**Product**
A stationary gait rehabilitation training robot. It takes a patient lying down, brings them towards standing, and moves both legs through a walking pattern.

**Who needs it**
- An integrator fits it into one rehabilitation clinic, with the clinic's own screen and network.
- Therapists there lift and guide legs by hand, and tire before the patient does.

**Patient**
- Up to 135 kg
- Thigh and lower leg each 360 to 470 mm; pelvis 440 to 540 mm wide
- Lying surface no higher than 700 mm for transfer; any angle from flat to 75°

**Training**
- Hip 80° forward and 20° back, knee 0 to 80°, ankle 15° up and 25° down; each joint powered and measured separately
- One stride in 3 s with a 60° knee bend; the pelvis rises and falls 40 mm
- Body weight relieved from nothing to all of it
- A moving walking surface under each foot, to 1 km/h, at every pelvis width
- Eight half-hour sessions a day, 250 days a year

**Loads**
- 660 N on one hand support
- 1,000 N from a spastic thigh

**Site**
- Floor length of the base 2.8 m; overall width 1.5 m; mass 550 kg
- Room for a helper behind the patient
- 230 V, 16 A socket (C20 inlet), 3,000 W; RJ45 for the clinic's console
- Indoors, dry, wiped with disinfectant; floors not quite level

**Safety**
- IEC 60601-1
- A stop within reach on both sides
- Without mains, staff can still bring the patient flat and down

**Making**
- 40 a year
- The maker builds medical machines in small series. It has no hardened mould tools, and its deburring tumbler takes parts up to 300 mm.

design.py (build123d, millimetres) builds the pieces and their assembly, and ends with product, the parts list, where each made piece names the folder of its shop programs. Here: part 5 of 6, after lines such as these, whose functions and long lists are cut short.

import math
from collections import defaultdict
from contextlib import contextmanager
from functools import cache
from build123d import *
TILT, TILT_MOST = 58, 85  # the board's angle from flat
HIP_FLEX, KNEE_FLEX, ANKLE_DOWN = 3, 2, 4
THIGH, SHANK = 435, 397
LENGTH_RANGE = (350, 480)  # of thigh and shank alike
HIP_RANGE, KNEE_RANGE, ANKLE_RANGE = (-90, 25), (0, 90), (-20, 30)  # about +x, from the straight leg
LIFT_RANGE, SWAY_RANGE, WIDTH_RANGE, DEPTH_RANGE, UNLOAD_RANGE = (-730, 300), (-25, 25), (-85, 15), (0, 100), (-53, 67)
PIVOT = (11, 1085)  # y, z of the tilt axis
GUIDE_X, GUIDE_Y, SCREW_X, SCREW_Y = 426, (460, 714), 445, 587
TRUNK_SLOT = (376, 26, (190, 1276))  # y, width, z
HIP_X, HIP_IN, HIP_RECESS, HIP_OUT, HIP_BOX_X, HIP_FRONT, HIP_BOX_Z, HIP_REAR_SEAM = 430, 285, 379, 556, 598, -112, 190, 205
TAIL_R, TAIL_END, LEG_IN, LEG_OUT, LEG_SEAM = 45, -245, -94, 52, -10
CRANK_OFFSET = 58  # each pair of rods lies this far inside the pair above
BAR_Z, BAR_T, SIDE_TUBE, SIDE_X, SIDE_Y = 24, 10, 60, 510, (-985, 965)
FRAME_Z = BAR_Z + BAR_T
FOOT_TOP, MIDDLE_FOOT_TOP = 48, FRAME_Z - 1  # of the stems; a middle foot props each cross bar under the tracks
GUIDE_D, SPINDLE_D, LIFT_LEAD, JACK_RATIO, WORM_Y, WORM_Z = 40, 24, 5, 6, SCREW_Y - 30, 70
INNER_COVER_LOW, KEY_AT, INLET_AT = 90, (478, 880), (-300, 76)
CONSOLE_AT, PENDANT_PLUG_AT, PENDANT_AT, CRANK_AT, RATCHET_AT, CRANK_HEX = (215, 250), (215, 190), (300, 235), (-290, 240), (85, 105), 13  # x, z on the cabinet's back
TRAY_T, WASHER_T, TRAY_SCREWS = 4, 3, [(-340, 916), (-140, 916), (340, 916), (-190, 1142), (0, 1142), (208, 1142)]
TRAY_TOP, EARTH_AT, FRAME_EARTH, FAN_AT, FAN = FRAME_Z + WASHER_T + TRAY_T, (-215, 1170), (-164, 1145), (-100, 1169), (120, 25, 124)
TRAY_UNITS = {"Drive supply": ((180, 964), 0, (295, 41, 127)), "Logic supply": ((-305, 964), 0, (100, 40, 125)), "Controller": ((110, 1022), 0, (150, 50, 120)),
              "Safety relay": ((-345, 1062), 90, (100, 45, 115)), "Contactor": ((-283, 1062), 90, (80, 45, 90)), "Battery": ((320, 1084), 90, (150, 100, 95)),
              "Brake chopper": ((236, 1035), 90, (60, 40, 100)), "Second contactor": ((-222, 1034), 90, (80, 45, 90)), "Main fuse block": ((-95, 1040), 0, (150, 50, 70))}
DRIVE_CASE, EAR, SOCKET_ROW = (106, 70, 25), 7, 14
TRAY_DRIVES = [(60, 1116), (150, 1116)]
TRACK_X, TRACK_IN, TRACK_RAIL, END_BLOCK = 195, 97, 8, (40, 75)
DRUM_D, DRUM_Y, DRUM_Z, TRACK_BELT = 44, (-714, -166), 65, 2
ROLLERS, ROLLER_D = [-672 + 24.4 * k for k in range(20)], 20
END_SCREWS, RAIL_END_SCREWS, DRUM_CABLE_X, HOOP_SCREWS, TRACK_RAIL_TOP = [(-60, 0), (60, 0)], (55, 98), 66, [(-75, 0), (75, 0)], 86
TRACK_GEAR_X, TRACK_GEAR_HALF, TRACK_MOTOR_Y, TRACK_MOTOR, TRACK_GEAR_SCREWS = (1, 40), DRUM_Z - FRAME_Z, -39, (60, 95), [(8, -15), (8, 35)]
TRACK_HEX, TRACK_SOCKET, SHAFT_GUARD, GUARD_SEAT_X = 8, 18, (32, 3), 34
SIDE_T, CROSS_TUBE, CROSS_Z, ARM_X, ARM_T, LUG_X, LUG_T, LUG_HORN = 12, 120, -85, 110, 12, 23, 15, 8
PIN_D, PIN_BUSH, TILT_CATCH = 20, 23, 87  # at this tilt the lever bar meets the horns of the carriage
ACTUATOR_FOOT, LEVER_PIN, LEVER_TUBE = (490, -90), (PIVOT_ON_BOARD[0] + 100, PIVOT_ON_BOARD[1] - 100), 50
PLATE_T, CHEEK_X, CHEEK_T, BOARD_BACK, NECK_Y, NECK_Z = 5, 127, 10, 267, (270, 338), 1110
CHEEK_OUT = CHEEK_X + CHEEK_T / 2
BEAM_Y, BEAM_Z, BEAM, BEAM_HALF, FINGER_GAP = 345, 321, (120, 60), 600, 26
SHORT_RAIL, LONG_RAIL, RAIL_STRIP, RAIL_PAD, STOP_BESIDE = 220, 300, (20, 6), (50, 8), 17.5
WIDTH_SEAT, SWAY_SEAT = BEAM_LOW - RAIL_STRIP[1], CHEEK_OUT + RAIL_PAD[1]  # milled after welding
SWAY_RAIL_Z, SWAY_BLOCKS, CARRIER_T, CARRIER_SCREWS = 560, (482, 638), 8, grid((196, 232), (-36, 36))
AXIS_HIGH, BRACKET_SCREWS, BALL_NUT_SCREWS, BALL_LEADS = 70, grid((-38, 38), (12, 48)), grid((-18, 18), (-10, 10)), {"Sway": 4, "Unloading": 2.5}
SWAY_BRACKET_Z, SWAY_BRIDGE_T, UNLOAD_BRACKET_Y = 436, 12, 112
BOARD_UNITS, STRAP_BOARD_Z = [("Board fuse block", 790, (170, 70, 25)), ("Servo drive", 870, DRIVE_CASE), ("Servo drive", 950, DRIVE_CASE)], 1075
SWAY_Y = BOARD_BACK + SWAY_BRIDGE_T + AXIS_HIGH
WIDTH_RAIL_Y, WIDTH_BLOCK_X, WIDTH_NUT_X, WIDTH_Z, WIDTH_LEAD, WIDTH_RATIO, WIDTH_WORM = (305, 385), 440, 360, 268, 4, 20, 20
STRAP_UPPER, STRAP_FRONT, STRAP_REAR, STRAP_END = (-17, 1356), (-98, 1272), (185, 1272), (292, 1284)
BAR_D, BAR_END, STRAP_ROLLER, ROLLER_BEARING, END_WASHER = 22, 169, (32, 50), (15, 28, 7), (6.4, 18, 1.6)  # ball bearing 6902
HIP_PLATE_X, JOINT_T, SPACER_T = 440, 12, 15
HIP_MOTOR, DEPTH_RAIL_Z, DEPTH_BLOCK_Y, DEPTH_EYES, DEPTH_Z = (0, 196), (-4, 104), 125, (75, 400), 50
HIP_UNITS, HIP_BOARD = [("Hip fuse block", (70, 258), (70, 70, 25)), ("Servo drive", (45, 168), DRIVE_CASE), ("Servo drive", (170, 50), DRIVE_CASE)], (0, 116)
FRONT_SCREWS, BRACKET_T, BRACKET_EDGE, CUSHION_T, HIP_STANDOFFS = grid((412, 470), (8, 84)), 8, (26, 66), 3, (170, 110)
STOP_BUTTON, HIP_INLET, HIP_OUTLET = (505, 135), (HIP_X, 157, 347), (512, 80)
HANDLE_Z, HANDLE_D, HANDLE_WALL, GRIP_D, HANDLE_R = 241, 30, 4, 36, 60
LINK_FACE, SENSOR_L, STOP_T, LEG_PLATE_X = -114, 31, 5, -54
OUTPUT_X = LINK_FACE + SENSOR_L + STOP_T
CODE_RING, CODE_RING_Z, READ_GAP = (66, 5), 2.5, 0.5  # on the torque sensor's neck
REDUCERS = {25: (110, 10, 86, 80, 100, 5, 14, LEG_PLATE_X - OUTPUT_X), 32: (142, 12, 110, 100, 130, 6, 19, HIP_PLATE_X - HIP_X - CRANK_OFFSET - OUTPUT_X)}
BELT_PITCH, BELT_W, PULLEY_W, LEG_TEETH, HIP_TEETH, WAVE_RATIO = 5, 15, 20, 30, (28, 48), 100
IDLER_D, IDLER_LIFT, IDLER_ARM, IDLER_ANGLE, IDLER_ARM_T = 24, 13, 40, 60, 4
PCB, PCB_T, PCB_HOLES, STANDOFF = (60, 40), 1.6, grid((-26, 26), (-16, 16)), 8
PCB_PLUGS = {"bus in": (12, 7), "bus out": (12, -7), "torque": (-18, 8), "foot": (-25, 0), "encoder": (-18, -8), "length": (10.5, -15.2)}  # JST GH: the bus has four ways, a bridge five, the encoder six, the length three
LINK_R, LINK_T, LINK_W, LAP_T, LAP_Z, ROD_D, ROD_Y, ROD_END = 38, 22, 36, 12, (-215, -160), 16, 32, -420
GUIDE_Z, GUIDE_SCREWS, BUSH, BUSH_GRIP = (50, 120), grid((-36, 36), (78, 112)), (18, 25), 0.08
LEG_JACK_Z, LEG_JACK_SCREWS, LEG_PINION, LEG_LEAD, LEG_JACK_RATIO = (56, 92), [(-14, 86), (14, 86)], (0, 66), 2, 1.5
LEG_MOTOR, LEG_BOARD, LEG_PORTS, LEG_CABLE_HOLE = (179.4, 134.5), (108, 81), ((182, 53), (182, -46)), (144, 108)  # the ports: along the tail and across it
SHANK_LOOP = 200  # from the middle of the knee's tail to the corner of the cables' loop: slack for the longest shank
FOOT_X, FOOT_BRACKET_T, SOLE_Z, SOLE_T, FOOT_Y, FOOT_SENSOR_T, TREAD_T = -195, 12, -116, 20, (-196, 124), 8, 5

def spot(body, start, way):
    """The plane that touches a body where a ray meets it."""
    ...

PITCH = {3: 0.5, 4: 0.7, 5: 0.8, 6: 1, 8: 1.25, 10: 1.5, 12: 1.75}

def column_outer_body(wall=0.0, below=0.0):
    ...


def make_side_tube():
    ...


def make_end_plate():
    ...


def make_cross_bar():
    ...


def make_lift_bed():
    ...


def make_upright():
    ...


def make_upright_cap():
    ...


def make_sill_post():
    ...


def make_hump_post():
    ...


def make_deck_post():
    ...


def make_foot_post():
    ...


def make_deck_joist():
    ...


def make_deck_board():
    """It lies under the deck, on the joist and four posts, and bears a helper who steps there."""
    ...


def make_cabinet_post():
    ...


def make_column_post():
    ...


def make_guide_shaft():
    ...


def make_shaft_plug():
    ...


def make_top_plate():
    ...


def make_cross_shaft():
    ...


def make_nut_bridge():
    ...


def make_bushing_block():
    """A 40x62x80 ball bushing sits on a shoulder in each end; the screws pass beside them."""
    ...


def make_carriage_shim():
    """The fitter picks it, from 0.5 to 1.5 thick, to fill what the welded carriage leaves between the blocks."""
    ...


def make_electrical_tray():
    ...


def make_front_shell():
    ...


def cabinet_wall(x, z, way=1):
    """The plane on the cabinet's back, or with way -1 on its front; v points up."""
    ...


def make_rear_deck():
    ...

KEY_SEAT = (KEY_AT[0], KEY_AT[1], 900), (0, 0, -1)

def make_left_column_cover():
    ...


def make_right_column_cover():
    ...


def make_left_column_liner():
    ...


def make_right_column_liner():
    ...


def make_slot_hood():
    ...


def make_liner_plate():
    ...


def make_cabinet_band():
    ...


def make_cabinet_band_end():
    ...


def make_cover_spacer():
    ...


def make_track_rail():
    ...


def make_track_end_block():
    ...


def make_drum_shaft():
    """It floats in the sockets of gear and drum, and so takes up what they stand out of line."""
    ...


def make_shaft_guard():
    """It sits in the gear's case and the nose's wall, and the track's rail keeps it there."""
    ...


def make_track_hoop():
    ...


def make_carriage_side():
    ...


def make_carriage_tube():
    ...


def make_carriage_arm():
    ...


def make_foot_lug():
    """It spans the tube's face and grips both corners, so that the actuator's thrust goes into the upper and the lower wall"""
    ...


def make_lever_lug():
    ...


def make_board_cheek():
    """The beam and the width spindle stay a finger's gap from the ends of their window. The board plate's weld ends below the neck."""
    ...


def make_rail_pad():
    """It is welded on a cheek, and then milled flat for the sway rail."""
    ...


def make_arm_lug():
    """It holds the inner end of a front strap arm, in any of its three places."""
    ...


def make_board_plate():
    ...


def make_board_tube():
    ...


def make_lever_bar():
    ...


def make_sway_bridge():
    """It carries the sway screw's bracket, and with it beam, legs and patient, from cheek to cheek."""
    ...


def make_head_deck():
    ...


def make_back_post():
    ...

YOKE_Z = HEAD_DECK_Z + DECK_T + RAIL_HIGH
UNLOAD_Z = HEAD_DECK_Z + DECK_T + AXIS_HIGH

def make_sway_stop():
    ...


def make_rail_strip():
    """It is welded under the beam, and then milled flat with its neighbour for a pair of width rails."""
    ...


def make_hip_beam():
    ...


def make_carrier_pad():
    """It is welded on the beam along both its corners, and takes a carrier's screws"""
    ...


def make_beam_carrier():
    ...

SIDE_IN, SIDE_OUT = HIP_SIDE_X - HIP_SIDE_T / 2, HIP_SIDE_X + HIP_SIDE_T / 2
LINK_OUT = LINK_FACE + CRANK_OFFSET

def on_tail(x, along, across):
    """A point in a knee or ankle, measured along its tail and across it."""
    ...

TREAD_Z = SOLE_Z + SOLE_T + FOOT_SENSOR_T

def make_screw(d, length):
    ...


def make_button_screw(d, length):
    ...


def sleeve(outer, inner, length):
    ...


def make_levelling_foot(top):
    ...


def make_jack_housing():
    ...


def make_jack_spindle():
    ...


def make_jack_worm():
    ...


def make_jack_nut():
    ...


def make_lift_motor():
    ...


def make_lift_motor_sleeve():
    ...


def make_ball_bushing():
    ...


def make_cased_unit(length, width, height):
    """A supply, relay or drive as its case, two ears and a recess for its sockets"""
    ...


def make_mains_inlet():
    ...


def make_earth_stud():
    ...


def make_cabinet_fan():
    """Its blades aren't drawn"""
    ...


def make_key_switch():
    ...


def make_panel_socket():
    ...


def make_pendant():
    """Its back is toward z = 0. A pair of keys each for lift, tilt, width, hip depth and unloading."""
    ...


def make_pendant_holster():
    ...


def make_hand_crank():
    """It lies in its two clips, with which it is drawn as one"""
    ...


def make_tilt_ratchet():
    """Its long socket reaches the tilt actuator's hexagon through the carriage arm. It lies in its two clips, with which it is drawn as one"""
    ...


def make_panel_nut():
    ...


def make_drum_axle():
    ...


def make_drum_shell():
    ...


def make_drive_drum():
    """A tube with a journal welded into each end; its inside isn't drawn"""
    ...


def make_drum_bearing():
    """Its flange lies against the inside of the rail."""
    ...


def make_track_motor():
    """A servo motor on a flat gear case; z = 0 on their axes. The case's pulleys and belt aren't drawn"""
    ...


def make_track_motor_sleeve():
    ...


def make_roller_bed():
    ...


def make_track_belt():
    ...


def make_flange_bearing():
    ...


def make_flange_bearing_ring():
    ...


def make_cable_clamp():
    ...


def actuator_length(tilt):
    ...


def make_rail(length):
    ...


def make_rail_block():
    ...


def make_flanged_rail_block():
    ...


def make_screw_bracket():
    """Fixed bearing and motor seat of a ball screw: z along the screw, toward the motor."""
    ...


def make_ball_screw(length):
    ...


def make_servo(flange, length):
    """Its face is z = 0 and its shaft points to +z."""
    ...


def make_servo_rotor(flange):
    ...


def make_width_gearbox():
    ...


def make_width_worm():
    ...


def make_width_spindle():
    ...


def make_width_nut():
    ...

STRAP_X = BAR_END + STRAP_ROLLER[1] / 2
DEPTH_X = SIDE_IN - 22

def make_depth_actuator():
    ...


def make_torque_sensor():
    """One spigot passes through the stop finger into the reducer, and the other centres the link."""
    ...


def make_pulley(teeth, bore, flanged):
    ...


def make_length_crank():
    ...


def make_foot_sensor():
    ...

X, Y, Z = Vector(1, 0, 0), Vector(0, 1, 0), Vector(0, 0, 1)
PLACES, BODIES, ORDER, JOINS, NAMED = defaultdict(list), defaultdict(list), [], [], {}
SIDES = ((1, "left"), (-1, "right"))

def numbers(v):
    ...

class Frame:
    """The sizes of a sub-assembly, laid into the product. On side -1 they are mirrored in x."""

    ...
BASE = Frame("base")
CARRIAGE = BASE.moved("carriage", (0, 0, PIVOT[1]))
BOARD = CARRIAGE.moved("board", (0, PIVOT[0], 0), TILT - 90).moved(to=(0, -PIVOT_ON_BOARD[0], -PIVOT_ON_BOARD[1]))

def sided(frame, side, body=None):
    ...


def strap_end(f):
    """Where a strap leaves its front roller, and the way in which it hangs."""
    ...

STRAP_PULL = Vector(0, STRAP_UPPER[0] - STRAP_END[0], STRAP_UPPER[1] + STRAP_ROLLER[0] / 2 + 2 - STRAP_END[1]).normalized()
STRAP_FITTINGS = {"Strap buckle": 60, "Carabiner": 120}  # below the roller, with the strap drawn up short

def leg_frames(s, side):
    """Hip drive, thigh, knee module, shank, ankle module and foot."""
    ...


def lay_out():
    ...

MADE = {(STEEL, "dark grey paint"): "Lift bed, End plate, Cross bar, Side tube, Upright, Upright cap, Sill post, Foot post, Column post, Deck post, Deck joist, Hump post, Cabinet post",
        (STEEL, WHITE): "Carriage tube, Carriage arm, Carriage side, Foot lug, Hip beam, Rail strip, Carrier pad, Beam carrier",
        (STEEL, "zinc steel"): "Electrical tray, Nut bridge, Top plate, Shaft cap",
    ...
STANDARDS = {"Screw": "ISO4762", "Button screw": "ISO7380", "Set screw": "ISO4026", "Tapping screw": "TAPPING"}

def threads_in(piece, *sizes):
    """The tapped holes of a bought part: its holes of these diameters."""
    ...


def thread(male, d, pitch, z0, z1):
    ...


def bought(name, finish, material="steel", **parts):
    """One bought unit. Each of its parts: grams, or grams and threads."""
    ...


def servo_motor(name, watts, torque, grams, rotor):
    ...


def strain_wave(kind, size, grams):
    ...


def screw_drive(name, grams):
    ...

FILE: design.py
def list_pieces():
    pieces = {name: {"folder": name.lower().replace(" ", "_"), "material": material, "finish": finish} for (material, finish), names in MADE.items() for name in names.split(", ")}
    for name in PLACES:
        kind, _, size = name.split(",")[0].rpartition(" ")
        if kind in STANDARDS:
            pieces[name] = {"bought": f"{STANDARDS[kind]} {size}"}
    pieces |= {"Dowel": {"bought": "ISO2338 6x20"}, "Lap dowel": {"bought": "ISO2338 8x20"}, "Washer M6": {"bought": "ISO7089 M6"}, "Washer M8": {"bought": "ISO7089 M8"},
               "Roller bearing": {"bought": "BEARING 6902"}}
    for unit in (
        bought("levelling foot 64 mm, M10, 7 kN, with lock nut", "dark grey plastic", Levelling_foot=(130, thread(True, 10, PITCH[10], FOOT_TOP, BAR_Z))),
        bought("levelling foot 64 mm, M10 with short stem, 7 kN, with lock nut", "dark grey plastic", Middle_foot=(120, thread(True, 10, PITCH[10], MIDDLE_FOOT_TOP, BAR_Z))),
        bought("bevel gear servo motor 48 V 750 W 2.4 N m, 2:1, hollow shaft, with absolute encoder, 3 N m spring brake, and a hexagon for a hand crank that lifts the brake", "black paint", "aluminium", Lift_motor=4200, Lift_motor_sleeve=400),
        bought(f"worm gearbox lead screw jack 10 kN, Tr{SPINDLE_D}x{LIFT_LEAD}, {JACK_RATIO}:1, self-locking, with travelling safety nut", "steel",
               Jack_housing=2100, Jack_worm=130, Jack_spindle=4300, Jack_nut=(480, threads_in(make_jack_nut(), 6))),
        bought("self-aligning high-load linear ball bushing 40x62x80, 13 kN, with wipers", "black plastic", Ball_bushing=330),
        bought("shaft buffer 40x60x25", "black rubber", "rubber", Lift_buffer=45),
        bought("plain bearing 16x18x10", "bronze", "bronze", Spindle_bush=5),
        bought("steel-backed PTFE plain bearing 16x18x25", "steel", Rod_bush=10),
        bought(f"self-adhesive rubber washer 4.3x12x{CUSHION_T}", "black rubber", "rubber", Cover_washer=0.2),
        *[bought(f"hexagon standoff M4, male and female, {length} long", "zinc steel", **{f"Standoff_{length}": (length // 3, thread(True, 4, PITCH[4], 0, -6) + thread(False, 4, PITCH[4], length, length - 10))}) for length in HIP_STANDOFFS],
        bought("wide washer 6.4x18x1.6", "zinc steel", End_washer=3),
        bought("length buckle for 45 mm webbing, 10 kN", "blackened steel", Strap_buckle=70),
        bought("screw-gate carabiner, 22 kN", "#1f8fd0 aluminium", "aluminium", Carabiner=75),
        bought("distribution block 48 V 63 A, with fuses of 30, 30, 20 and 10 A, a 1 A fuse for 24 V, and through terminals for 24 V, CAN and the stop circuit", "grey plastic", "PA6", Board_fuse_block=300),
        bought("distribution block 48 V 32 A, with two fuses of 20 A, a 1 A fuse for 24 V, and through terminals for CAN and the stop circuit", "grey plastic", "PA6", Hip_fuse_block=120),
        bought("spacer 3.2x6x8", "white plastic", "PA6", Board_spacer=0.2),
        bought("two-axis servo drive 48 V 20 A (50 A peak), CAN, with safe torque off and brake outputs", "black paint", "aluminium", Servo_drive=260),
        bought("mains inlet IEC C20 230 V 16 A, with switch, two fuses and filter", "black plastic", "PA6", Mains_inlet=220),
        bought("earth stud M4, with toothed lock washer, ring lugs and nut", "brass", "brass", Earth_stud=(4, thread(True, 4, PITCH[4], 0, -TRAY_T))),
        bought("axial fan 120x25, 24 V 5 W, on a foot", "black plastic", "PA6", Cabinet_fan=220),
        bought("brake chopper 54 V, with resistor 100 W (1.5 kW peak)", "aluminium", "aluminium", Brake_chopper=450),
        bought(f"thick washer 5.3x20x{WASHER_T}", "stainless steel", "stainless steel 304", Thick_washer=7),
        bought("split cable clamp for two cables, with rubber inserts", "black plastic", "PA6", Cable_clamp=18),
        bought(f"belt tensioner, {IDLER_ARM} mm arm with serrated seat, toothed 5M idler {IDLER_D} on sealed ball bearings", "aluminium", "aluminium", Belt_tensioner=50),
        bought("slit cable grommet 26, three ways", "black rubber", "rubber", Leg_grommet=6),
        bought("slit edge grommet 30", "black rubber", "rubber", Hip_grommet=3),
        bought("cable bush 28", "black rubber", "rubber", Outlet_bush=3),
        bought("blanking plug 24", "black rubber", "rubber", Blanking_plug=4),
        bought("medical power supply 230 V to 48 V 52 A 2500 W, two means of patient protection, with inrush limiter and fan", "aluminium", "aluminium", Drive_supply=2400),
        bought("medical power supply 230 V to 24 V 10 A 240 W, two means of patient protection", "aluminium", "aluminium", Logic_supply=650),
        bought("motion controller 24 V 30 W, two CAN ports and Ethernet", "black paint", "aluminium", Controller=900),
        bought("dual-channel safety relay 24 V, four safety contacts of 6 A, with contactor feedback", "yellow plastic", "PA6", Safety_relay=320),
        *[bought("contactor 48 V 80 A, coil 24 V, with mirror contact", "grey plastic", "PA6", **{name: 480}) for name in ("Contactor", "Second_contactor")],
        bought("lead battery 24 V 7 Ah with charger, fuse and output diodes, for lowering without mains", "black plastic", "ABS", Battery=4600),
        bought("distribution block 48 V 80 A, with fuses of 50, 30, 15 and 20 A", "grey plastic", "PA6", Main_fuse_block=380),
        bought("panel socket 22 mm, RJ45, for the console", "black plastic", "PA6", Console_socket=(25, thread(True, 22, 1, 0, -14))),
        bought("panel socket 22 mm, eight ways, keyed, with the pendant's plug", "black plastic", "PA6", Pendant_socket=(35, thread(True, 22, 1, 0, -14))),
        bought("hand pendant 24 V, CAN, with hold-to-run keys, enabling switch, 4 m coiled lead and self-adhesive holster", "dark grey plastic", "ABS", Pendant=240, Pendant_holster=50),
        bought(f"hand crank 160 mm with {CRANK_HEX} mm socket, in self-adhesive wall clips", "zinc steel", Hand_crank=380),
        bought(f"ratchet 175 mm with {CRANK_HEX} mm socket, 95 mm long, in self-adhesive wall clips", "zinc steel", Tilt_ratchet=320),
        bought("key switch 22 mm, 24 V 2 A", "#b5181e plastic", "PA6", Key_switch=(60, thread(True, 22, 1, 0, -14))),
        bought("emergency stop button 22 mm, two break contacts, 24 V 2 A", "#d22d1e plastic", "PA6", Stop_button=(60, thread(True, 22, 1, 0, -14))),
        bought("panel nut M22x1", "black plastic", "PA6", Panel_nut=(2, thread(False, 22, 1, 4, 0))),
        bought(f"idler roller {DRUM_D}x190 on sealed ball bearings", "steel", Idler_axle=(420, threads_in(make_drum_axle(), 6)), Idler_shell=480),
        bought(f"drive roller {DRUM_D}x190 with {TRACK_HEX} mm hexagon socket, on two sealed flanged ball bearings F6902", "steel", Drum_bearing=18, Drive_drum=720),
        bought("servo gear motor 48 V 400 W 1.3 N m 3000 rpm, with encoder and flat toothed-belt gear 2:1, hollow shaft", "black paint", "aluminium", Track_motor=1750, Track_motor_sleeve=150),
        bought(f"roller bed, {len(ROLLERS)} rollers {ROLLER_D}x184 on sprung spindles", "steel", Roller_bed=2600),
        bought("endless tread belt 184 wide, 2 thick", "black rubber", "rubber", Track_belt=520),
        bought("flange ball bearing unit UCFC 206", "dark grey paint", Flange_bearing=1100, Flange_bearing_ring=(220, threads_in(make_flange_bearing_ring(), 6))),
        bought("electric rod actuator 48 V 600 W, 25 kN, 8 mm/s, self-locking, with safety nut, bushed eyes, hexagon for a ratchet, potentiometer and end switches", "aluminium", "aluminium",
               Tilt_actuator=7800, Tilt_actuator_rod=1500),
        bought(f"steel-backed PTFE plain bearing {PIN_D}x{PIN_BUSH}x{LUG_T}", "steel", Pin_bush=11),
        bought("electric rod actuator 48 V 30 W, 1 kN, 8 mm/s, self-locking, with potentiometer and end switches", "aluminium", "aluminium", Depth_actuator=(700, threads_in(make_depth_actuator(), 8)), Depth_actuator_rod=160),
        bought(f"profile rail size 20, {SHORT_RAIL} long", "steel", Short_rail=480),
        bought(f"profile rail size 20, {LONG_RAIL} long", "steel", Long_rail=650),
        bought("long carriage block for profile rail size 20, with wipers", "steel", Rail_block=(390, threads_in(make_rail_block(), 5))),
        bought("long flanged carriage block for profile rail size 20, six M6, with wipers", "steel", Flanged_rail_block=(550, threads_in(make_flanged_rail_block(), 6))),
        bought(f"worm gearbox {WIDTH_RATIO}:1 with clamp hub and slip clutch set to 350 N, right and left lead screw Tr16x{WIDTH_LEAD} with hexagon sockets, and nuts, self-locking", "steel",
               Width_gearbox=(850, threads_in(make_width_gearbox(), 5)), Width_worm=90, Width_spindle=1050, Width_nut=(300, threads_in(make_width_nut(), 5))),
        screw_drive("Sway", 330), screw_drive("Unloading", 480),
        servo_motor("Hip", 750, 2.4, 2500, 800), servo_motor("Knee", 600, 1.9, 1750, 480), servo_motor("Ankle", 600, 1.9, 1750, 480),
        servo_motor("Sway", 600, 1.9, 1750, 480), servo_motor("Unloading", 400, 1.3, 1250, 380), servo_motor("Width", 200, 0.64, 1050, 300),
        strain_wave("Hip", 32, (2250, 680, 170)), strain_wave("Leg", 25, (920, 350, 130)),
        bought("strain gauge torque sensor 300 N m, 350 ohm bridge", "aluminium", "aluminium", Torque_sensor=(260, threads_in(make_torque_sensor(), 5))),
        bought("strain gauge torque sensor 500 N m, 350 ohm bridge", "aluminium", "aluminium", Hip_torque_sensor=(300, threads_in(make_torque_sensor(), 5))),
        bought("absolute magnetic encoder read head 5 V, 17 bit", "black plastic", "PA6", Encoder_head=4),
        bought(f"magnetic code ring 60x{CODE_RING[0]}x{CODE_RING[1]}, two tracks, for the read head", "dark grey plastic", Encoder_ring=18),
        bought("strap load cell 2 kN, 350 ohm bridge, with swivel foot", "#a3161c paint", "aluminium", Strap_load_cell=260),
        bought("foot pressure sensor 1.5 kN, 350 ohm bridge", "aluminium", "aluminium", Foot_sensor=(250, threads_in(make_foot_sensor(), 5, 6))),
        *[bought(f"toothed pulley 5M, {teeth} teeth, bore {bore}, {'with' if flanged else 'without'} flanges", "aluminium", "aluminium",
                 **{f"{'Pulley' if flanged else 'Plain_pulley'}_{teeth}T": (grams, threads_in(make_pulley(teeth, bore, flanged), 5))})
          for teeth, bore, flanged, grams in ((LEG_TEETH, 14, True, 80), (LEG_TEETH, 14, False, 75), (HIP_TEETH[0], 19, True, 65), (HIP_TEETH[1], 19, False, 210))],
        bought(f"toothed belt 600-5M-{BELT_W}", "black rubber", "rubber", Leg_belt=35),
        bought(f"toothed belt 585-5M-{BELT_W}", "black rubber", "rubber", Hip_belt=35),
        bought(f"miniature bevel gearbox lead screw jack Tr12x{LEG_LEAD}, {LEG_JACK_RATIO}:1, self-locking, with digit counter and a multi-turn potentiometer (ten turns, geared 12:1)", "steel", Length_jack=130, Length_pinion=45, Length_spindle=220, Length_counter=45),
        bought("crank handle 40 mm, bore 10", "aluminium", "aluminium", Length_crank=(28, threads_in(make_length_crank(), 4))),
        bought("padded thigh cuff with hook-and-loop webbing", "black fabric", "foam", Thigh_cuff_strap=110),
        bought("padded calf cuff with hook-and-loop webbing", "black fabric", "foam", Calf_cuff_strap=90),
        bought("ratchet toe strap 36 mm", "black rubber", "TPU", Toe_strap=35),
        bought("ratchet instep strap 36 mm", "black rubber", "TPU", Instep_strap=45),
        bought(f"foam grip tube {HANDLE_D}x{GRIP_D}", "black rubber", "foam", Left_grip=45, Right_grip=45),
        bought(f"tube plug {HANDLE_D}x{HANDLE_WALL}", "chrome", "ABS", Handle_plug=8),
    ):
        pieces.update(unit)
    pieces["Length counter"] |= {"finish": "#8c1420 plastic", "material": "PA6"}
    for name in ("Button screw M5x20", "Button screw M5x25", "Button screw M5x12", "Button screw M5x16", "Button screw M6x20, thread lock"):
        pieces[name]["finish"] = "stainless steel"
    return pieces


JOINTS, STOPS, COUPLES, DRIVES = [], [], [], []


def joint(kind, name, on, moves, at, axis, ends=None, **words):
    JOINTS.append({"name": name, "type": kind, "on": on, "moves": moves, "at": numbers(at), "axis": numbers(axis), **({"range": list(ends)} if ends else {}), **words})


def spinner(body, on, at, axis, drive, ratio, between):
    """A shaft of a bought unit, which turns with the joint that it drives."""
    joint("hinge", body, on, body, at, axis)
    COUPLES.append({"follows": body, "drive": drive, "ratio": ratio, "between": list(between), "unit": True})


def stops(name, ends, *pairs):
    STOPS.extend({"joint": name, "at": end, "between": list(pair)} for end, pair in zip(ends, pairs))


def drive(name, by, rated, peak, speed, brake=True):
    DRIVES.append({"joint": name, "by": list(by), "rated": rated, "peak": peak, "speed": speed, "brake": brake})


def connect_board():
    along, across = BOARD.way(Z), BOARD.way(Y)
    joint("slide", "lift", "base", "carriage", CARRIAGE.point((0, SCREW_Y, 0)), Z, LIFT_RANGE, after={"tilt": -TILT})
    housing, worm, spindle, nut = NAMED["left jack"]
    stops("lift", LIFT_RANGE, (nut, housing), (NAMED["left top bushing"], NAMED["left buffer"]))
    for s, side in SIDES:
        spinner(f"{side} lift spindle", "base", (s * SCREW_X, SCREW_Y, WORM_Z), Z, "lift", -360 / LIFT_LEAD, NAMED[f"{side} jack"][2:])
    spinner("lift shaft", "base", (0, WORM_Y, WORM_Z), X, "left lift spindle", JACK_RATIO, (worm, spindle))
    drive("lift", NAMED["lift motor"], 8000, 16000, 20)

    joint("hinge", "tilt", "carriage", "board", CARRIAGE.point((0, PIVOT[0], 0)), X, (-TILT, TILT_MOST - TILT), after={"lift": LIFT_RANGE[1]})
    foot, pin = CARRIAGE.point((0, *ACTUATOR_FOOT)), BOARD.point((0, *LEVER_PIN))
    stroke = [actuator_length(tilt) - actuator_length(TILT) for tilt in (TILT_MOST + 1, -1)]
    joint("hinge", "actuator swing", "carriage", "tilt actuator", foot, X, (-30, 30))
    joint("slide", "actuator stroke", "tilt actuator", "tilt rod", pin, (pin - foot).normalized(), stroke)
    stops("actuator stroke", stroke, NAMED["tilt actuator"], NAMED["tilt actuator"])
    drive("tilt", NAMED["tilt actuator"], 2450, 2900, 3)  # 25 kN on the least lever, 98; with 135 kg upright and both hips flexed it pushes 14 kN on 113

    joint("slide", "sway", "board", "beam", BOARD.point((0, BEAM_Y, SWAY_RAIL_Z)), along, SWAY_RANGE)
    stops("sway", SWAY_RANGE, *NAMED["sway stops"])
    spinner("sway rotor", "board", BOARD.point((0, SWAY_Y, SWAY_BRACKET_Z)), along, "sway", -360 / BALL_LEADS["Sway"], NAMED["Sway unit"][1:])
    drive("sway", NAMED["sway rotor"], 2650, 8000, 150)  # 1.9 N m on a lead of 4; beam, legs and a patient who stands on the foot plates weigh 2,600 N

    joint("slide", "unloading", "board", "yoke", BOARD.point((0, STRAP_UPPER[0], YOKE_Z)), across, UNLOAD_RANGE)
    stops("unloading", UNLOAD_RANGE, *[(NAMED["yoke bar"], NAMED["cheeks"][0])] * 2)
    spinner("unloading rotor", "board", BOARD.point((0, UNLOAD_BRACKET_Y, UNLOAD_Z)), across, "unloading", -360 / BALL_LEADS["Unloading"], NAMED["Unloading unit"][1:])
    drive("unloading", NAMED["unloading rotor"], 2900, 8000, 100)  # 2,400 rpm; the straps run at 200 mm/s, and follow the sway

    for s, side in SIDES:
        start, down = strap_end(sided(BOARD, s))
        for piece, far in STRAP_FITTINGS.items():
            joint("hinge", f"{side} {piece.lower()}", "board", f"{side} {piece.lower()}", sided(BOARD, s).point(start + down * far), X, slack=True)  # it dangles on its strap

    _, worm, spindle, *nuts = NAMED["width unit"]
    for (s, side), name in zip(SIDES, ("width", "right width")):
        joint("slide", name, "beam", f"{side} hip arm", BOARD.point((s * WIDTH_BLOCK_X, BEAM_Y, WIDTH_SEAT)), X * s, WIDTH_RANGE)
        stops(name, WIDTH_RANGE, *NAMED[f"{side} width stops"])
    spinner("width spindle", "beam", BOARD.point((0, BEAM_Y, WIDTH_Z)), X, "width", -360 / WIDTH_LEAD, (spindle, nuts[0]))
    COUPLES.append({"follows": "right width", "drive": "width spindle", "ratio": -WIDTH_LEAD / 360, "between": [nuts[1], spindle], "unit": True})
    spinner("width rotor", "beam", BOARD.point((0, BEAM_Y + WIDTH_WORM, WIDTH_Z)), along, "width spindle", WIDTH_RATIO, (worm, spindle))
    drive("width", NAMED["width rotor"], 350, 350, 10)  # the slip clutch: what both nuts push together, so that the hips pinch with 175 N at most


def connect_side(s, side):
    drum, idler = f"{side} drum", f"{side} idler"
    for body, y in zip((idler, drum), DRUM_Y):
        joint("hinge", body, "base", body, (s * TRACK_X, y, DRUM_Z), X)
    COUPLES.append({"follows": idler, "drive": drum, "between": [NAMED[idler][-1], NAMED[drum][-1]], "belt": NAMED[f"{side} track belt"]})
    drive(drum, NAMED[f"{side} track motor"], 2, 5, 6900, False)

    hip, thigh, knee, shank, ankle, foot = leg_frames(s, side)
    name = f"{side} hip depth"
    joint("slide", name, f"{side} hip arm", hip.body, BOARD.point((s * SIDE_IN, DEPTH_BLOCK_Y, DEPTH_Z)), BOARD.way(Y), DEPTH_RANGE)
    stops(name, DEPTH_RANGE, NAMED[f"{side} depth"], NAMED[f"{side} depth"])
    drive(name, NAMED[f"{side} depth"], 1000, 1500, 8)
    # Rated: the motor's torque through belt and reducer at 70%. Peak: the drive's current limit, set below what the reducer bears.
    # Knee and ankle covers clear each other at 90 degrees with the shank as drawn; for a shorter one, as its potentiometer tells, the controller ends the knee's range sooner.
    # It does the same for the hip when the hip drive is run back.
    for part, f, link, ends, pose, rating in (("hip", hip, thigh, HIP_RANGE, -HIP_FLEX, (280, 420, 100)), ("knee", knee, shank, KNEE_RANGE, KNEE_FLEX, (133, 200, 180)),
                                              ("ankle", ankle, foot, ANKLE_RANGE, ANKLE_DOWN, (133, 200, 120))):
        name, parts = f"{side} {part}", NAMED[f"{side} {part}"]
        joint("hinge", name, f.body, link.body, link.point((LINK_FACE + CRANK_OFFSET * (link is not foot), 0, 0)), X, [end - pose for end in ends])
        spinner(f"{name} wave", f.body, f.point((parts["at"][0], 0, 0)), X, name, -WAVE_RATIO, (parts["unit"][2], parts["unit"][1]))
        joint("hinge", f"{name} rotor", f.body, f"{name} rotor", f.point(parts["at"]), X)
        COUPLES.append({"follows": f"{name} rotor", "drive": f"{name} wave", "between": parts["wheels"], "belt": parts["belt"]})
        drive(name, parts["motor"], *rating)
    for upper, module, length in ((thigh, knee, THIGH), (shank, ankle, SHANK)):
        name, crank, ends = f"{upper.body} length", f"{upper.body} crank", [end - length for end in LENGTH_RANGE]
        jack, pinion, spindle, _ = NAMED[crank]
        joint("slide", name, upper.body, module.body, module.point((0, 0, sum(GUIDE_Z) / 2)), upper.way(-Z), ends, holds_by=[jack, spindle])
        stops(name, ends, (jack, spindle), (jack, spindle))
        spinner(crank, module.body, module.point((0, *LEG_PINION)), X, name, 360 * LEG_JACK_RATIO / LEG_LEAD, (pinion, spindle))


def stride(phase):
    """Hips, knees and ankles at one of four phases of a step on the belts; the right leg runs half a stride behind. The straps follow the sway."""
    gait, sway = ((-4, 6, -3), (5, 4, -7), (11, 14, -17), (-11, 48, -21)), 4 if phase % 2 else -4
    return {f"{side} {part}": angle for s, side in SIDES for part, angle in zip(("hip", "knee", "ankle"), gait[(phase + 1 - s) % 4])} | {
        "lift": 140, "sway": sway, "unloading": -40 - sway / 2, "left drum": -360 * (phase + 1), "right drum": -360 * (phase + 1)}


# ---- cables
CABLES = []


def by(frame, *points, r=0):
    """Corners of a cable's way, on the body of this frame. r: their radius where the cable hangs free."""
    return [(frame.body, frame.point(p), r) for p in points]


def cable(d, corners, finish="black rubber"):
    """A cable through its corners, each rounded as far as the runs beside it allow."""
    points = [p for _, p, _ in corners]
    legs = [b - a for a, b in zip(points, points[1:])]
    runs = [0, *[(r or 3.7 * d) * math.tan(math.radians(a.get_angle(b)) / 2) for a, b, (_, _, r) in zip(legs, legs[1:], corners[1:])], 0]
    fits = [min(1, 0.98 * leg.length / (a + b + 1e-9)) for leg, a, b in zip(legs, runs, runs[1:])]
    through = [(corners[0][0], points[0], legs[0])]
    for k in range(1, len(legs)):
        run = runs[k] * min(fits[k - 1], fits[k])
        for leg, way in ((legs[k - 1], -1), (legs[k], 1)):
            at = points[k] + leg.normalized() * run * way
            if (at - through[-1][1]).length > 2 and (at - points[-1]).length > 2:
                through.append((corners[k][0], at, leg))
    through.append((corners[-1][0], points[-1], legs[-1]))
    CABLES.append({"d": d, "finish": finish, "through": [[body, [round(v, 1) for v in at], [round(v, 3) for v in way.normalized()]] for body, at, way in through]})


def tray_socket(unit, along):
    """A socket on top of a unit on the tray; unit is its name, or the number of a drive."""
    (x, y), turn, (_, width, height) = TRAY_UNITS[unit] if unit in TRAY_UNITS else (TRAY_DRIVES[unit], 90, DRIVE_CASE)
    return Vector(*((x + (SOCKET_ROW - width) / 2, y + along) if turn else (x + along, y + (width - SOCKET_ROW) / 2)), TRAY_TOP + height - 10)


def raised(p, z):
    return Vector(p).X, Vector(p).Y, z


def wire_cabinet():
    inlet, at = Vector(INLET_AT[0], 1160, TRAY_TOP + 60), tray_socket
    for a, b, z in ((at("Drive supply", -112), at("Contactor", -26), 240), (at("Contactor", 26), at("Second contactor", 26), 156), (at("Second contactor", -26), at("Main fuse block", -60), 170)):
        cable(7, by(BASE, a, raised(a, z), raised(b, z), b), finish="red plastic")
    for d, a, b, z in ((8, inlet, at("Drive supply", -136), 228), (6, inlet - X * 14, at("Logic supply", 36), 196), (7, at("Drive supply", -96), at("Main fuse block", -8), 192),
                       (10, at("Main fuse block", 40), at(0, 38), 150), (8, at("Main fuse block", 20), at(1, 38), 168), (8, at("Main fuse block", 62), at("Brake chopper", 14), 250),
                       (5, at("Battery", 0), at("Logic supply", -8), 276), (6, at("Battery", -50), at("Drive supply", 120), 200),
                       (4, at("Logic supply", 14), at("Controller", -58), 262), (4, at("Logic supply", -36), at("Safety relay", -40), 190), (2.5, at("Logic supply", -22), Vector(*FAN_AT, TRAY_TOP + FAN[2]), 210),
                       (3, at("Safety relay", 2), at("Contactor", 2), 170), (3, at("Safety relay", 12), at("Second contactor", 8), 180), (4, at("Safety relay", -10), at("Controller", -44), 286),
                       (4, at("Safety relay", 40), at(0, 22), 186), (4, at(0, 8), at(1, 8), 90), (4, at("Controller", 10), at(1, -40), 180)):
        cable(d, by(BASE, a, raised(a, z), raised(b, z), b))
    frame, tray = Vector(*FRAME_EARTH, FRAME_Z + 14), Vector(*EARTH_AT, TRAY_TOP + 14)
    cable(3, by(BASE, inlet + X * 14, raised(inlet + X * 14, 124), raised(frame, 124), frame), finish="green plastic")
    lug = frame + (-4.5, 0, -12.5)
    cable(3, by(BASE, lug, lug + (-4, 0, 12), raised(lug - X * 4, 84), raised(tray, 84), tray), finish="green plastic")
    key, relay = spot(column_outer_body(0.0), *KEY_SEAT).offset(-40), at("Safety relay", 26)
    cable(4, by(BASE, key.origin, key.offset(-30).origin, (450, 940, 380), (450, 940, 70), (386, 932, 70), (386, 950, 354), raised(relay, 354), relay))
    for place, along in ((CONSOLE_AT, 40), (PENDANT_PLUG_AT, 60)):
        start, back = at("Controller", along), cabinet_wall(*place).offset(-40)
        cable(5, by(BASE, start, raised(start, place[1] + 20), back.offset(-30).origin, back.origin))
    plug, pendant = cabinet_wall(*PENDANT_PLUG_AT), cabinet_wall(*PENDANT_AT)
    cable(5, by(BASE, plug.offset(14).origin, plug.offset(44).origin, plug.from_local_coords((0, -100, 44)), pendant.from_local_coords((0, -145, 18)), pendant.from_local_coords((0, -86, 18))))  # its coils aren't drawn
    start = at(0, -40)
    cable(9, by(BASE, start, raised(start, 176), (0, 1000, 176), (0, 950, 176), (0, 950, 84), (0, WORM_Y + 215, 84)))
    for (s, _), along in zip(SIDES, (-26, -12)):
        start, x = at(1, along), s * DRUM_CABLE_X
        high, down = 208 - 6 * s, -24 + 6 * s
        plug = Vector(s * (TRACK_GEAR_X[1] + 36), TRACK_MOTOR_Y + TRACK_MOTOR[0] / 2 + 4, DRUM_Z - 9)
        cable(7, by(BASE, start, raised(start, high), (down, 1002, high), (down, 945, high), (down, 945, 104), (down, 880, 104), (x, 800, 104), (x, 200, 104), (x, 120, 16), raised(plug, 16), plug))


def board_socket(k, x, row=-1):
    """A socket in the lower row of a unit on the board, or in its upper one (row 1)."""
    return Vector(x, BOARD_BACK + DRIVE_CASE[2] - 10, BOARD_UNITS[k][1] + row * (DRIVE_CASE[1] - SOCKET_ROW) / 2)


def trunk(d, s, start, high, lane):
    """From the cabinet, under the deck and up a column, over a standing loop, and out by the narrow slot to the carriage. lane: its place beside another.
    The drag chain that guides the loop isn't drawn"""
    base, carriage, y = sided(BASE, s), sided(CARRIAGE, s), TRUNK_SLOT[0]
    (x, down), out, rise = (215 - lane, 975) if s < 0 else (372 - lane, 1000), 455 + lane, 282 - lane
    crown = PIVOT[1] + LIFT_RANGE[1] / 2 + lane - 10  # the loop rises half as far as the carriage, and holds the slack for the top of the lift
    return (by(BASE, start, raised(start, high)) + by(base, (x, down, high), (x, down, 52), (x, 860, 52), (250 - lane, 760, 47), (250 - lane, 304 - lane, 47), (out, 304 - lane, 47), (out, 304 - lane, 220),
                                                      (out + 50, rise, 500), (out + 50, rise, crown), (out, y, crown))
            + by(carriage, (out, y, -130 - lane), (330, y, -130 - lane), (220, y, -62 - lane), (150, y, -62 - lane)))


def wire_board():
    # 48 V and, beside it, the safety relay's circuits on the left; 24 V and CAN on the right
    for s, d, start, high, lane in ((1, 16, tray_socket("Main fuse block", -44), 336, 0), (1, 7, tray_socket("Safety relay", -26), 318, 18), (-1, 10, tray_socket("Controller", -30), 304, 0)):
        carriage, board, end = sided(CARRIAGE, s), sided(BOARD, s), board_socket(0, 54 + lane)
        cable(d, trunk(d, s, start, high, lane) + by(carriage, (56 + lane * 0.8, TRUNK_SLOT[0], -62 - lane), (50 + lane * 0.8, 70, -40), r=58 - lane)
              + by(board, (56 + lane, 450, 310), (72 + lane, 425, 410), (80 + lane, 316, 560), (80 + lane, 316, 620), (end.X, 332, 690), (end.X, 332, end.Z), end))
    foot, pin = CARRIAGE.point((0, *ACTUATOR_FOOT)), BOARD.point((0, *LEVER_PIN))
    case = Frame("tilt actuator", Location(Plane(foot, X, pin - foot)))
    cable(8, trunk(8, -1, tray_socket(0, -22), 294, 18) + by(CARRIAGE, (-84, TRUNK_SLOT[0], -80)) + by(case, (-84, 74, 200), (-39, 74, 200)))
    for a, b in ((board_socket(0, 0), board_socket(1, 0)), (board_socket(0, -14, 1), board_socket(2, -14))):
        cable(10, by(BOARD, a, a + Y * 52, b + Y * 52, b))
    a, b, c = board_socket(1, 20), board_socket(1, -28), board_socket(2, 0, 1)
    cable(7, by(BOARD, a, a + Y * 32, (20, 304, 690), (58, 300, 620), (64, SWAY_Y, 580), (64, SWAY_Y, 536), (38, SWAY_Y, 536)))
    cable(7, by(BOARD, b, b + Y * 32, (-28, 306, 690), (-52, 304, 640), (-52, 394, 600), (20, 394, 480), (20, 440, 410)) + by(sided(BOARD, 1, "beam"), (20, 440, 280), (76, 410, 236), (76, 365, 186), (38, 365, 186)))
    cable(7, by(BOARD, c, c + Y * 40, (-70, 322, 1080), (-70, 322, UNLOAD_Z), (-70, 218, UNLOAD_Z), (-38, 218, UNLOAD_Z)))
    plug = lambda name, up=0: (PCB_PLUGS[name][0], BOARD_BACK + STANDOFF + PCB_T + up, STRAP_BOARD_Z - PCB_PLUGS[name][1])
    a = board_socket(2, 24, 1)
    cable(4, by(BOARD, a, a + Y * 24, plug("bus in", 30), plug("bus in")))
    for (s, side), name in zip(SIDES, ("torque", "foot")):
        f, yoke = sided(BOARD, s), sided(BOARD, s, "yoke")
        cable(3, by(f, (CHEEK_OUT + 4, STRAP_END[0], STRAP_END[1] - 14), (CHEEK_OUT + 4, 304, 1100), (CHEEK_OUT + 4, 304, 940), (100, 304, 940), (100, 300, STRAP_BOARD_Z + 12 * (1 + s))) + by(BOARD, plug(name, 24), plug(name)))
        r, (start, down) = STRAP_ROLLER[0] / 2 + 1.5, strap_end(f)
        wrap = lambda frame, at, *angles: [[frame.body, numbers(frame.point((STRAP_X, at[0] + r * math.cos(a), at[1] + r * math.sin(a)))),
                                            numbers(frame.way((0, -math.sin(a), math.cos(a))) * math.copysign(1, angles[-1] - angles[0]))] for a in map(math.radians, angles)]
        # The strap runs through its carabiner and back up to the buckle, which lets it out to the shoulders: 45 mm webbing drawn as one cord
        CABLES.append({"d": 2, "finish": "light grey fabric", "through": [["board", numbers(f.point(Vector(STRAP_X, *STRAP_END) + STRAP_PULL * 134))], *wrap(yoke, STRAP_UPPER, 74, 164, 254),
                                                                          *wrap(f, STRAP_REAR, 74, -12, -97), *wrap(f, STRAP_FRONT, 83, 150, 270 - TILT),
                                                                          *[[f"{side} {piece.lower()}", numbers(f.point(start + down * far))] for piece, far in STRAP_FITTINGS.items()]]})


def hip_socket(k, along, row=1):
    """A socket in the upper row of a unit in the hip, or in its lower one (row -1)."""
    y, z = HIP_UNITS[k][1]
    return Vector(SIDE_OUT + DRIVE_CASE[2] - 5, y + along, z + row * (DRIVE_CASE[1] / 2 - SOCKET_ROW))

def wire_side(s, side):
    hip, thigh, knee, shank, ankle, foot = leg_frames(s, side)
    board, arm, slide = sided(BOARD, s), sided(BOARD, s, f"{side} hip arm"), sided(BOARD, s, hip.body)
    inlet, slant = Vector(HIP_INLET), Vector(0, 1, 1).normalized()
    # 48 V, CAN with 24 V, and the safety circuits hang in loops behind the board. They stay between the columns, and come out to the hip in front of them.
    for d, u, deep, x, nest, (dx, dv), along in ((12, 72, 324, 194, 0, (6, 3), 22), (7, 55, 338, 230, 14, (-3, -7), 2), (6, 42, 348, 244, 25, (-8, 4), -14)):
        start, end, lane = board_socket(0, u, 1), hip_socket(0, along), X * dx + slant.cross(X) * -dv
        cable(d, by(board, start, start + Y * (deep - start.Y), (x, deep, start.Z))
              + by(board, (x, deep + 14, 432), (224 + nest, 484, 432), (224 + nest, 484, 780 - nest), r=50) + by(arm, (336 - nest, 484, 780 - nest), (336 - nest, 484, 376), r=50)
              + by(arm, (HIP_X + 6 - 0.9 * nest, 300, 376), inlet + lane + slant * (40 - dv), inlet + lane - slant * (30 + nest * 0.7), raised(end, 340), end))
    a = hip_socket(0, -12, -1)
    cable(10, by(arm, a, raised(a, hip_socket(1, 0).Z)))
    a, b = hip_socket(0, 24, -1), hip_socket(2, -36)
    cable(10, by(arm, a, raised(a, 216), raised(b, 182), b))
    a = hip_socket(1, -40)
    cable(8, by(arm, a, raised(a, 338)) + by(slide, (HIP_PLATE_X - 46, 0, 338), (HIP_PLATE_X - 46, 0, HIP_MOTOR[1] + 48)))
    a = hip_socket(1, 30, -1)
    cable(5, by(arm, a, raised(a, 112), (SIDE_OUT + 7, 112, 112), (SIDE_OUT + 7, 240, 112), (a.X + 4, 300, 125), (a.X + 4, 334, 125), (DEPTH_X, 334, 125), (DEPTH_X, 334, DEPTH_Z + 18)))
    a = hip_socket(1, -42, -1)
    cable(3, by(arm, (STOP_BUTTON[0], HIP_FRONT + 40, STOP_BUTTON[1]), (STOP_BUTTON[0], -56, STOP_BUTTON[1]), (a.X, -50, 116), raised(a, 116), a))
    plug = lambda name, up=0: (HIP_PLATE_X - STANDOFF - PCB_T - up, HIP_BOARD[0] + PCB_PLUGS[name][0], HIP_BOARD[1] - s * PCB_PLUGS[name][1])
    face, a = plug("bus in")[0], hip_socket(2, 16)
    cable(4, by(slide, plug("bus in"), plug("bus in", 22), (face - 22, 70, 170)) + by(arm, (face - 10, 153, 178), (a.X, 153, 178), raised(a, 120), a))
    ring = HIP_PLATE_X - REDUCERS[32][-1] - STOP_T
    cable(2.5, by(slide, (ring - 1, 0, 50), (ring - 1, 0, 80), plug("encoder", 22), plug("encoder")))
    cable(2.5, by(thigh, (LINK_OUT + 17, 0, LINK_R), (LINK_OUT + 17, 0, 70)) + by(slide, (face - 44, 50, 74), (face - 44, 50, 116), plug("torque", 30), plug("torque")))  # its loop lets the hip flex
    # down the leg: a hybrid cable to each motor, and a sensor cable from board to board
    port = LEG_PORTS[0][0]
    to_motor = lambda f, high: by(f, on_tail(-15, port + 3, high), r=44) + by(f, on_tail(-15, port + 3, 0), on_tail(-80, port + 6, 0))
    def into(f, u, across, up=20):
        return by(f, *[on_tail(LEG_PLATE_X - STANDOFF - PCB_T - h, math.hypot(*LEG_BOARD) + u, across) for h in (up, 0)])
    def to_board(f, across):
        return by(f, on_tail(LEG_SEAM, port - 7, 126 if across > 0 else 12 - SHANK_LOOP), r=44) + by(f, on_tail(LEG_SEAM, port - 7, across), on_tail(-84, port - 7, across)) + into(f, PCB_PLUGS["bus in"][0], across)
    def to_plug(f, name, up=20):
        return into(f, PCB_PLUGS[name][0], -s * PCB_PLUGS[name][1], up)
    def from_hip(a, dx, dy, lane):
        """Out of the hip's underside, and round a loop that lets the thigh swing."""
        x, y, z = HIP_OUTLET[0] + dx, HIP_OUTLET[1] + dy, 1.7 * dy - 160
        return by(arm, a, raised(a, -4), (x, y, -70)) + by(arm, (x, y, z), (x, 250, z), (HIP_X + lane, 250, z), r=44)
    cable(8, from_hip(hip_socket(2, -44, -1), -2, -6, -15) + to_motor(knee, 190))
    cable(8, from_hip(hip_socket(2, -28, -1), -2, 6, -5) + by(knee, on_tail(-5, port + 3, 218), on_tail(-5, port + 3, -SHANK_LOOP), (0, 110, -50), r=44) + to_motor(ankle, 130))
    cable(3.5, from_hip(hip_socket(2, -14, -1), 9, 1, -24) + by(knee, on_tail(-24, port - 7, 214), r=44) + to_board(knee, 7))
    cable(3.5, to_board(knee, -7)[::-1] + by(knee, (-10, 96, -46), r=44) + to_board(ankle, 7))
    for f, link in ((knee, shank), (ankle, foot)):
        x = LINK_FACE + 27 + CRANK_OFFSET * (link is shank)
        cable(2.5, by(f, (OUTPUT_X - STOP_T - 1, 0, 50), (OUTPUT_X - STOP_T - 1, 0, 72), on_tail(-82, 96, 22)) + to_plug(f, "encoder", 21))
        cable(2.5, by(f, (28, 13, LEG_PINION[1]), (28, 40, LEG_PINION[1]), on_tail(4, 150, -24), on_tail(-14, port - 10, 0), on_tail(-76, port - 10, 0)) + to_plug(f, "length", 14))
        cable(2.5, by(link, (x, 30, 0), (x, 56, 0)) + by(f, on_tail(-80, 84, -30), on_tail(-79, 120, -30)) + to_plug(f, "torque", 16))
    cable(2.5, by(foot, (FOOT_X + 32, 50, TREAD_Z - 4), (LINK_FACE + 4, 56, TREAD_Z - 4), (LINK_FACE + 8, 44, -20), (LINK_FACE + 12, 39.5, -4), (LINK_FACE + 30, 39.4, 2))
          + by(ankle, on_tail(-86, 70, 0)) + to_plug(ankle, "foot"))


def run_cables():
    wire_cabinet()
    wire_board()
    for s, side in SIDES:
        wire_side(s, side)


if __name__ == "__main__":
    lay_out()
    connect_board()
    for s, side in SIDES:
        connect_side(s, side)
    run_cables()
    assembly = Compound(children=[
        *[at * make_lift_bed() for at in PLACES["Lift bed"]],  # Lift bed
        *[at * make_end_plate() for at in PLACES["End plate"]],  # End plate
        *[at * make_cross_bar() for at in PLACES["Cross bar"]],  # Cross bar
        *[at * make_side_tube() for at in PLACES["Side tube"]],  # Side tube
        *[at * make_upright() for at in PLACES["Upright"]],  # Upright
        *[at * make_sill_post() for at in PLACES["Sill post"]],  # Sill post
        *[at * make_foot_post() for at in PLACES["Foot post"]],  # Foot post
        *[at * make_upright_cap() for at in PLACES["Upright cap"]],  # Upright cap
        *[at * make_column_post() for at in PLACES["Column post"]],  # Column post
        *[at * make_deck_post() for at in PLACES["Deck post"]],  # Deck post
        *[at * make_deck_joist() for at in PLACES["Deck joist"]],  # Deck joist
        *[at * make_hump_post() for at in PLACES["Hump post"]],  # Hump post
        *[at * make_cabinet_post() for at in PLACES["Cabinet post"]],  # Cabinet post
        *[at * make_levelling_foot(FOOT_TOP) for at in PLACES["Levelling foot"]],  # Levelling foot
        *[at * make_levelling_foot(MIDDLE_FOOT_TOP) for at in PLACES["Middle foot"]],  # Middle foot
        *[at * make_cross_shaft() for at in PLACES["Cross shaft"]],  # Cross shaft
        *[at * make_lift_motor() for at in PLACES["Lift motor"]],  # Lift motor
        *[at * make_lift_motor_sleeve() for at in PLACES["Lift motor sleeve"]],  # Lift motor sleeve
        *[at * make_jack_housing() for at in PLACES["Jack housing"]],  # Jack housing
        *[at * make_jack_worm() for at in PLACES["Jack worm"]],  # Jack worm
        *[at * make_jack_spindle() for at in PLACES["Jack spindle"]],  # Jack spindle
        *[at * make_jack_nut() for at in PLACES["Jack nut"]],  # Jack nut
        *[at * make_nut_bridge() for at in PLACES["Nut bridge"]],  # Nut bridge
        *[at * make_screw(6, 25) for at in PLACES["Screw M6x25, thread lock"]],  # Screw M6x25, thread lock
        *[at * make_bushing_block() for at in PLACES["Bushing block"]],  # Bushing block
        *[at * make_ball_bushing() for at in PLACES["Ball bushing"]],  # Ball bushing
        *[at * make_screw(8, 30) for at in PLACES["Screw M8x30, thread lock"]],  # Screw M8x30, thread lock
        *[at * make_screw(8, 16) for at in PLACES["Screw M8x16, thread lock"]],  # Screw M8x16, thread lock
        *[at * make_screw(8, 20) for at in PLACES["Screw M8x20, thread lock"]],  # Screw M8x20, thread lock
        *[at * make_guide_shaft() for at in PLACES["Guide shaft"]],  # Guide shaft
        *[at * make_shaft_plug() for at in PLACES["Shaft plug"]],  # Shaft plug
        *[at * make_screw(12, 30) for at in PLACES["Screw M12x30, thread lock"]],  # Screw M12x30, thread lock
        *[at * sleeve(60, GUIDE_D - 1, 25) for at in PLACES["Lift buffer"]],  # Lift buffer
        *[at * make_top_plate() for at in PLACES["Top plate"]],  # Top plate
        *[at * sleeve(18 + BUSH_GRIP, 16, BAR_T) for at in PLACES["Spindle bush"]],  # Spindle bush
        *[at * make_screw(10, 20) for at in PLACES["Screw M10x20, thread lock"]],  # Screw M10x20, thread lock
        *[at * make_left_column_liner() for at in PLACES["Left column liner"]],  # Left column liner
        *[at * make_liner_plate() for at in PLACES["Liner plate"]],  # Liner plate
        *[at * make_slot_hood() for at in PLACES["Slot hood"]],  # Slot hood
        *[at * make_button_screw(5, 12) for at in PLACES["Button screw M5x12"]],  # Button screw M5x12
        *[at * make_right_column_liner() for at in PLACES["Right column liner"]],  # Right column liner
        *[at * make_electrical_tray() for at in PLACES["Electrical tray"]],  # Electrical tray
        *[at * make_cased_unit(*DRIVE_CASE) for at in PLACES["Servo drive"]],  # Servo drive
        *[at * make_screw(4, 8) for at in PLACES["Screw M4x8"]],  # Screw M4x8
        *[at * make_mains_inlet() for at in PLACES["Mains inlet"]],  # Mains inlet
        *[at * make_cabinet_fan() for at in PLACES["Cabinet fan"]],  # Cabinet fan
        *[at * make_cased_unit(*TRAY_UNITS["Drive supply"][2]) for at in PLACES["Drive supply"]],  # Drive supply
        *[at * make_cased_unit(*TRAY_UNITS["Logic supply"][2]) for at in PLACES["Logic supply"]],  # Logic supply
        *[at * make_cased_unit(*TRAY_UNITS["Controller"][2]) for at in PLACES["Controller"]],  # Controller
        *[at * make_cased_unit(*TRAY_UNITS["Safety relay"][2]) for at in PLACES["Safety relay"]],  # Safety relay
        *[at * make_cased_unit(*TRAY_UNITS["Contactor"][2]) for at in PLACES["Contactor"]],  # Contactor
        *[at * make_cased_unit(*TRAY_UNITS["Battery"][2]) for at in PLACES["Battery"]],  # Battery
        *[at * make_cased_unit(*TRAY_UNITS["Brake chopper"][2]) for at in PLACES["Brake chopper"]],  # Brake chopper
        *[at * make_cased_unit(*TRAY_UNITS["Second contactor"][2]) for at in PLACES["Second contactor"]],  # Second contactor
        *[at * make_cased_unit(*TRAY_UNITS["Main fuse block"][2]) for at in PLACES["Main fuse block"]],  # Main fuse block
        *[at * make_earth_stud() for at in PLACES["Earth stud"]],  # Earth stud
        *[at * sleeve(20, 5.3, WASHER_T) for at in PLACES["Thick washer"]],  # Thick washer
        *[at * make_screw(5, 16) for at in PLACES["Screw M5x16, thread lock"]],  # Screw M5x16, thread lock
        *[at * make_left_column_cover() for at in PLACES["Left column cover"]],  # Left column cover
        *[at * make_cover_spacer() for at in PLACES["Cover spacer"]],  # Cover spacer
        *[at * make_key_switch() for at in PLACES["Key switch"]],  # Key switch
        *[at * make_panel_nut() for at in PLACES["Panel nut"]],  # Panel nut
        *[at * make_button_screw(5, 16) for at in PLACES["Button screw M5x16"]],  # Button screw M5x16
        *[at * make_right_column_cover() for at in PLACES["Right column cover"]],  # Right column cover
        *[at * make_rear_deck() for at in PLACES["Rear deck"]],  # Rear deck
        *[at * make_deck_board() for at in PLACES["Deck board"]],  # Deck board
        *[at * make_cabinet_band() for at in PLACES["Cabinet band"]],  # Cabinet band
        *[at * make_cabinet_band_end() for at in PLACES["Cabinet band end"]],  # Cabinet band end
        *[at * make_panel_socket() for at in PLACES["Console socket"]],  # Console socket
        *[at * make_panel_socket() for at in PLACES["Pendant socket"]],  # Pendant socket
        *[at * make_pendant_holster() for at in PLACES["Pendant holster"]],  # Pendant holster
        *[at * make_pendant() for at in PLACES["Pendant"]],  # Pendant
        *[at * make_hand_crank() for at in PLACES["Hand crank"]],  # Hand crank
        *[at * make_tilt_ratchet() for at in PLACES["Tilt ratchet"]],  # Tilt ratchet
        *[at * make_button_screw(5, 25) for at in PLACES["Button screw M5x25"]],  # Button screw M5x25
        *[at * make_front_shell() for at in PLACES["Front shell"]],  # Front shell
        *[at * make_screw(5, 12) for at in PLACES["Screw M5x12"]],  # Screw M5x12
        *[at * make_track_rail() for at in PLACES["Track rail"]],  # Track rail
        *[at * make_track_end_block() for at in PLACES["Track end block"]],  # Track end block
        *[at * make_roller_bed() for at in PLACES["Roller bed"]],  # Roller bed
        *[at * make_drum_axle() for at in PLACES["Idler axle"]],  # Idler axle
        *[at * make_drum_shell() for at in PLACES["Idler shell"]],  # Idler shell
        *[at * make_drive_drum() for at in PLACES["Drive drum"]],  # Drive drum
        *[at * make_drum_bearing() for at in PLACES["Drum bearing"]],  # Drum bearing
        *[at * make_track_motor() for at in PLACES["Track motor"]],  # Track motor
        *[at * make_track_motor_sleeve() for at in PLACES["Track motor sleeve"]],  # Track motor sleeve
        *[at * make_screw(6, 70) for at in PLACES["Screw M6x70, thread lock"]],  # Screw M6x70, thread lock
        *[at * make_drum_shaft() for at in PLACES["Drum shaft"]],  # Drum shaft
        *[at * make_shaft_guard() for at in PLACES["Shaft guard"]],  # Shaft guard
        *[at * make_track_belt() for at in PLACES["Track belt"]],  # Track belt
        *[at * make_button_screw(5, 16) for at in PLACES["Button screw M5x16, thread lock"]],  # Button screw M5x16, thread lock
        *[at * make_button_screw(6, 20) for at in PLACES["Button screw M6x20, thread lock"]],  # Button screw M6x20, thread lock
        *[at * make_screw(6, 60) for at in PLACES["Screw M6x60, nylon patch"]],  # Screw M6x60, nylon patch
        *[at * make_track_hoop() for at in PLACES["Track hoop"]],  # Track hoop
        *[at * make_carriage_tube() for at in PLACES["Carriage tube"]],  # Carriage tube
        *[at * make_foot_lug() for at in PLACES["Foot lug"]],  # Foot lug
        *[at * sleeve(PIN_BUSH + BUSH_GRIP, PIN_D + 0.02, LUG_T) for at in PLACES["Pin bush"]],  # Pin bush
        *[at * make_carriage_arm() for at in PLACES["Carriage arm"]],  # Carriage arm
        *[at * make_carriage_side() for at in PLACES["Carriage side"]],  # Carriage side
        *[at * make_carriage_shim() for at in PLACES["Carriage shim"]],  # Carriage shim
        *[at * make_flange_bearing() for at in PLACES["Flange bearing"]],  # Flange bearing
        *[at * make_flange_bearing_ring() for at in PLACES["Flange bearing ring"]],  # Flange bearing ring
        *[at * make_screw(10, 25) for at in PLACES["Screw M10x25, thread lock"]],  # Screw M10x25, thread lock
        *[at * make_cable_clamp() for at in PLACES["Cable clamp"]],  # Cable clamp
        *[at * make_screw(5, 20) for at in PLACES["Screw M5x20, thread lock"]],  # Screw M5x20, thread lock
        *[at * make_screw(10, 30) for at in PLACES["Screw M10x30, thread lock"]],  # Screw M10x30, thread lock
        *[at * make_hip_beam() for at in PLACES["Hip beam"]],  # Hip beam
        *[at * make_rail_strip() for at in PLACES["Rail strip"]],  # Rail strip
        *[at * make_carrier_pad() for at in PLACES["Carrier pad"]],  # Carrier pad
        *[at * make_rail(SHORT_RAIL) for at in PLACES["Short rail"]],  # Short rail
        *[at * make_width_gearbox() for at in PLACES["Width gearbox"]],  # Width gearbox
        *[at * make_width_worm() for at in PLACES["Width worm"]],  # Width worm
        *[at * make_width_spindle() for at in PLACES["Width spindle"]],  # Width spindle
        *[at * make_width_nut() for at in PLACES["Width nut"]],  # Width nut
        *[at * make_screw(5, 14) for at in PLACES["Screw M5x14, thread lock"]],  # Screw M5x14, thread lock
        *[at * make_board_plate() for at in PLACES["Board plate"]],  # Board plate
        *[at * make_board_cheek() for at in PLACES["Board cheek"]],  # Board cheek
        *[at * make_lever_bar() for at in PLACES["Lever bar"]],  # Lever bar
        *[at * make_board_tube() for at in PLACES["Board tube"]],  # Board tube
        *[at * make_sway_bridge() for at in PLACES["Sway bridge"]],  # Sway bridge
        *[at * make_head_deck() for at in PLACES["Head deck"]],  # Head deck
        *[at * make_lever_lug() for at in PLACES["Lever lug"]],  # Lever lug
        *[at * make_arm_lug() for at in PLACES["Arm lug"]],  # Arm lug
        *[at * make_back_post() for at in PLACES["Back post"]],  # Back post
        *[at * make_rail_pad() for at in PLACES["Rail pad"]],  # Rail pad
        *[at * make_rail(LONG_RAIL) for at in PLACES["Long rail"]],  # Long rail
        *[at * make_rail_block() for at in PLACES["Rail block"]],  # Rail block
        *[at * make_sway_stop() for at in PLACES["Sway stop"]],  # Sway stop
        *[at * make_beam_carrier() for at in PLACES["Beam carrier"]],  # Beam carrier
        *[at * make_servo(60, 112) for at in PLACES["Width motor"]],  # Width motor
        *[at * make_servo_rotor(60) for at in PLACES["Width motor rotor"]],  # Width motor rotor
        *[at * make_screw_bracket() for at in PLACES["Sway screw bracket"]],  # Sway screw bracket
        *[at * make_ball_screw(110) for at in PLACES["Sway screw"]],  # Sway screw
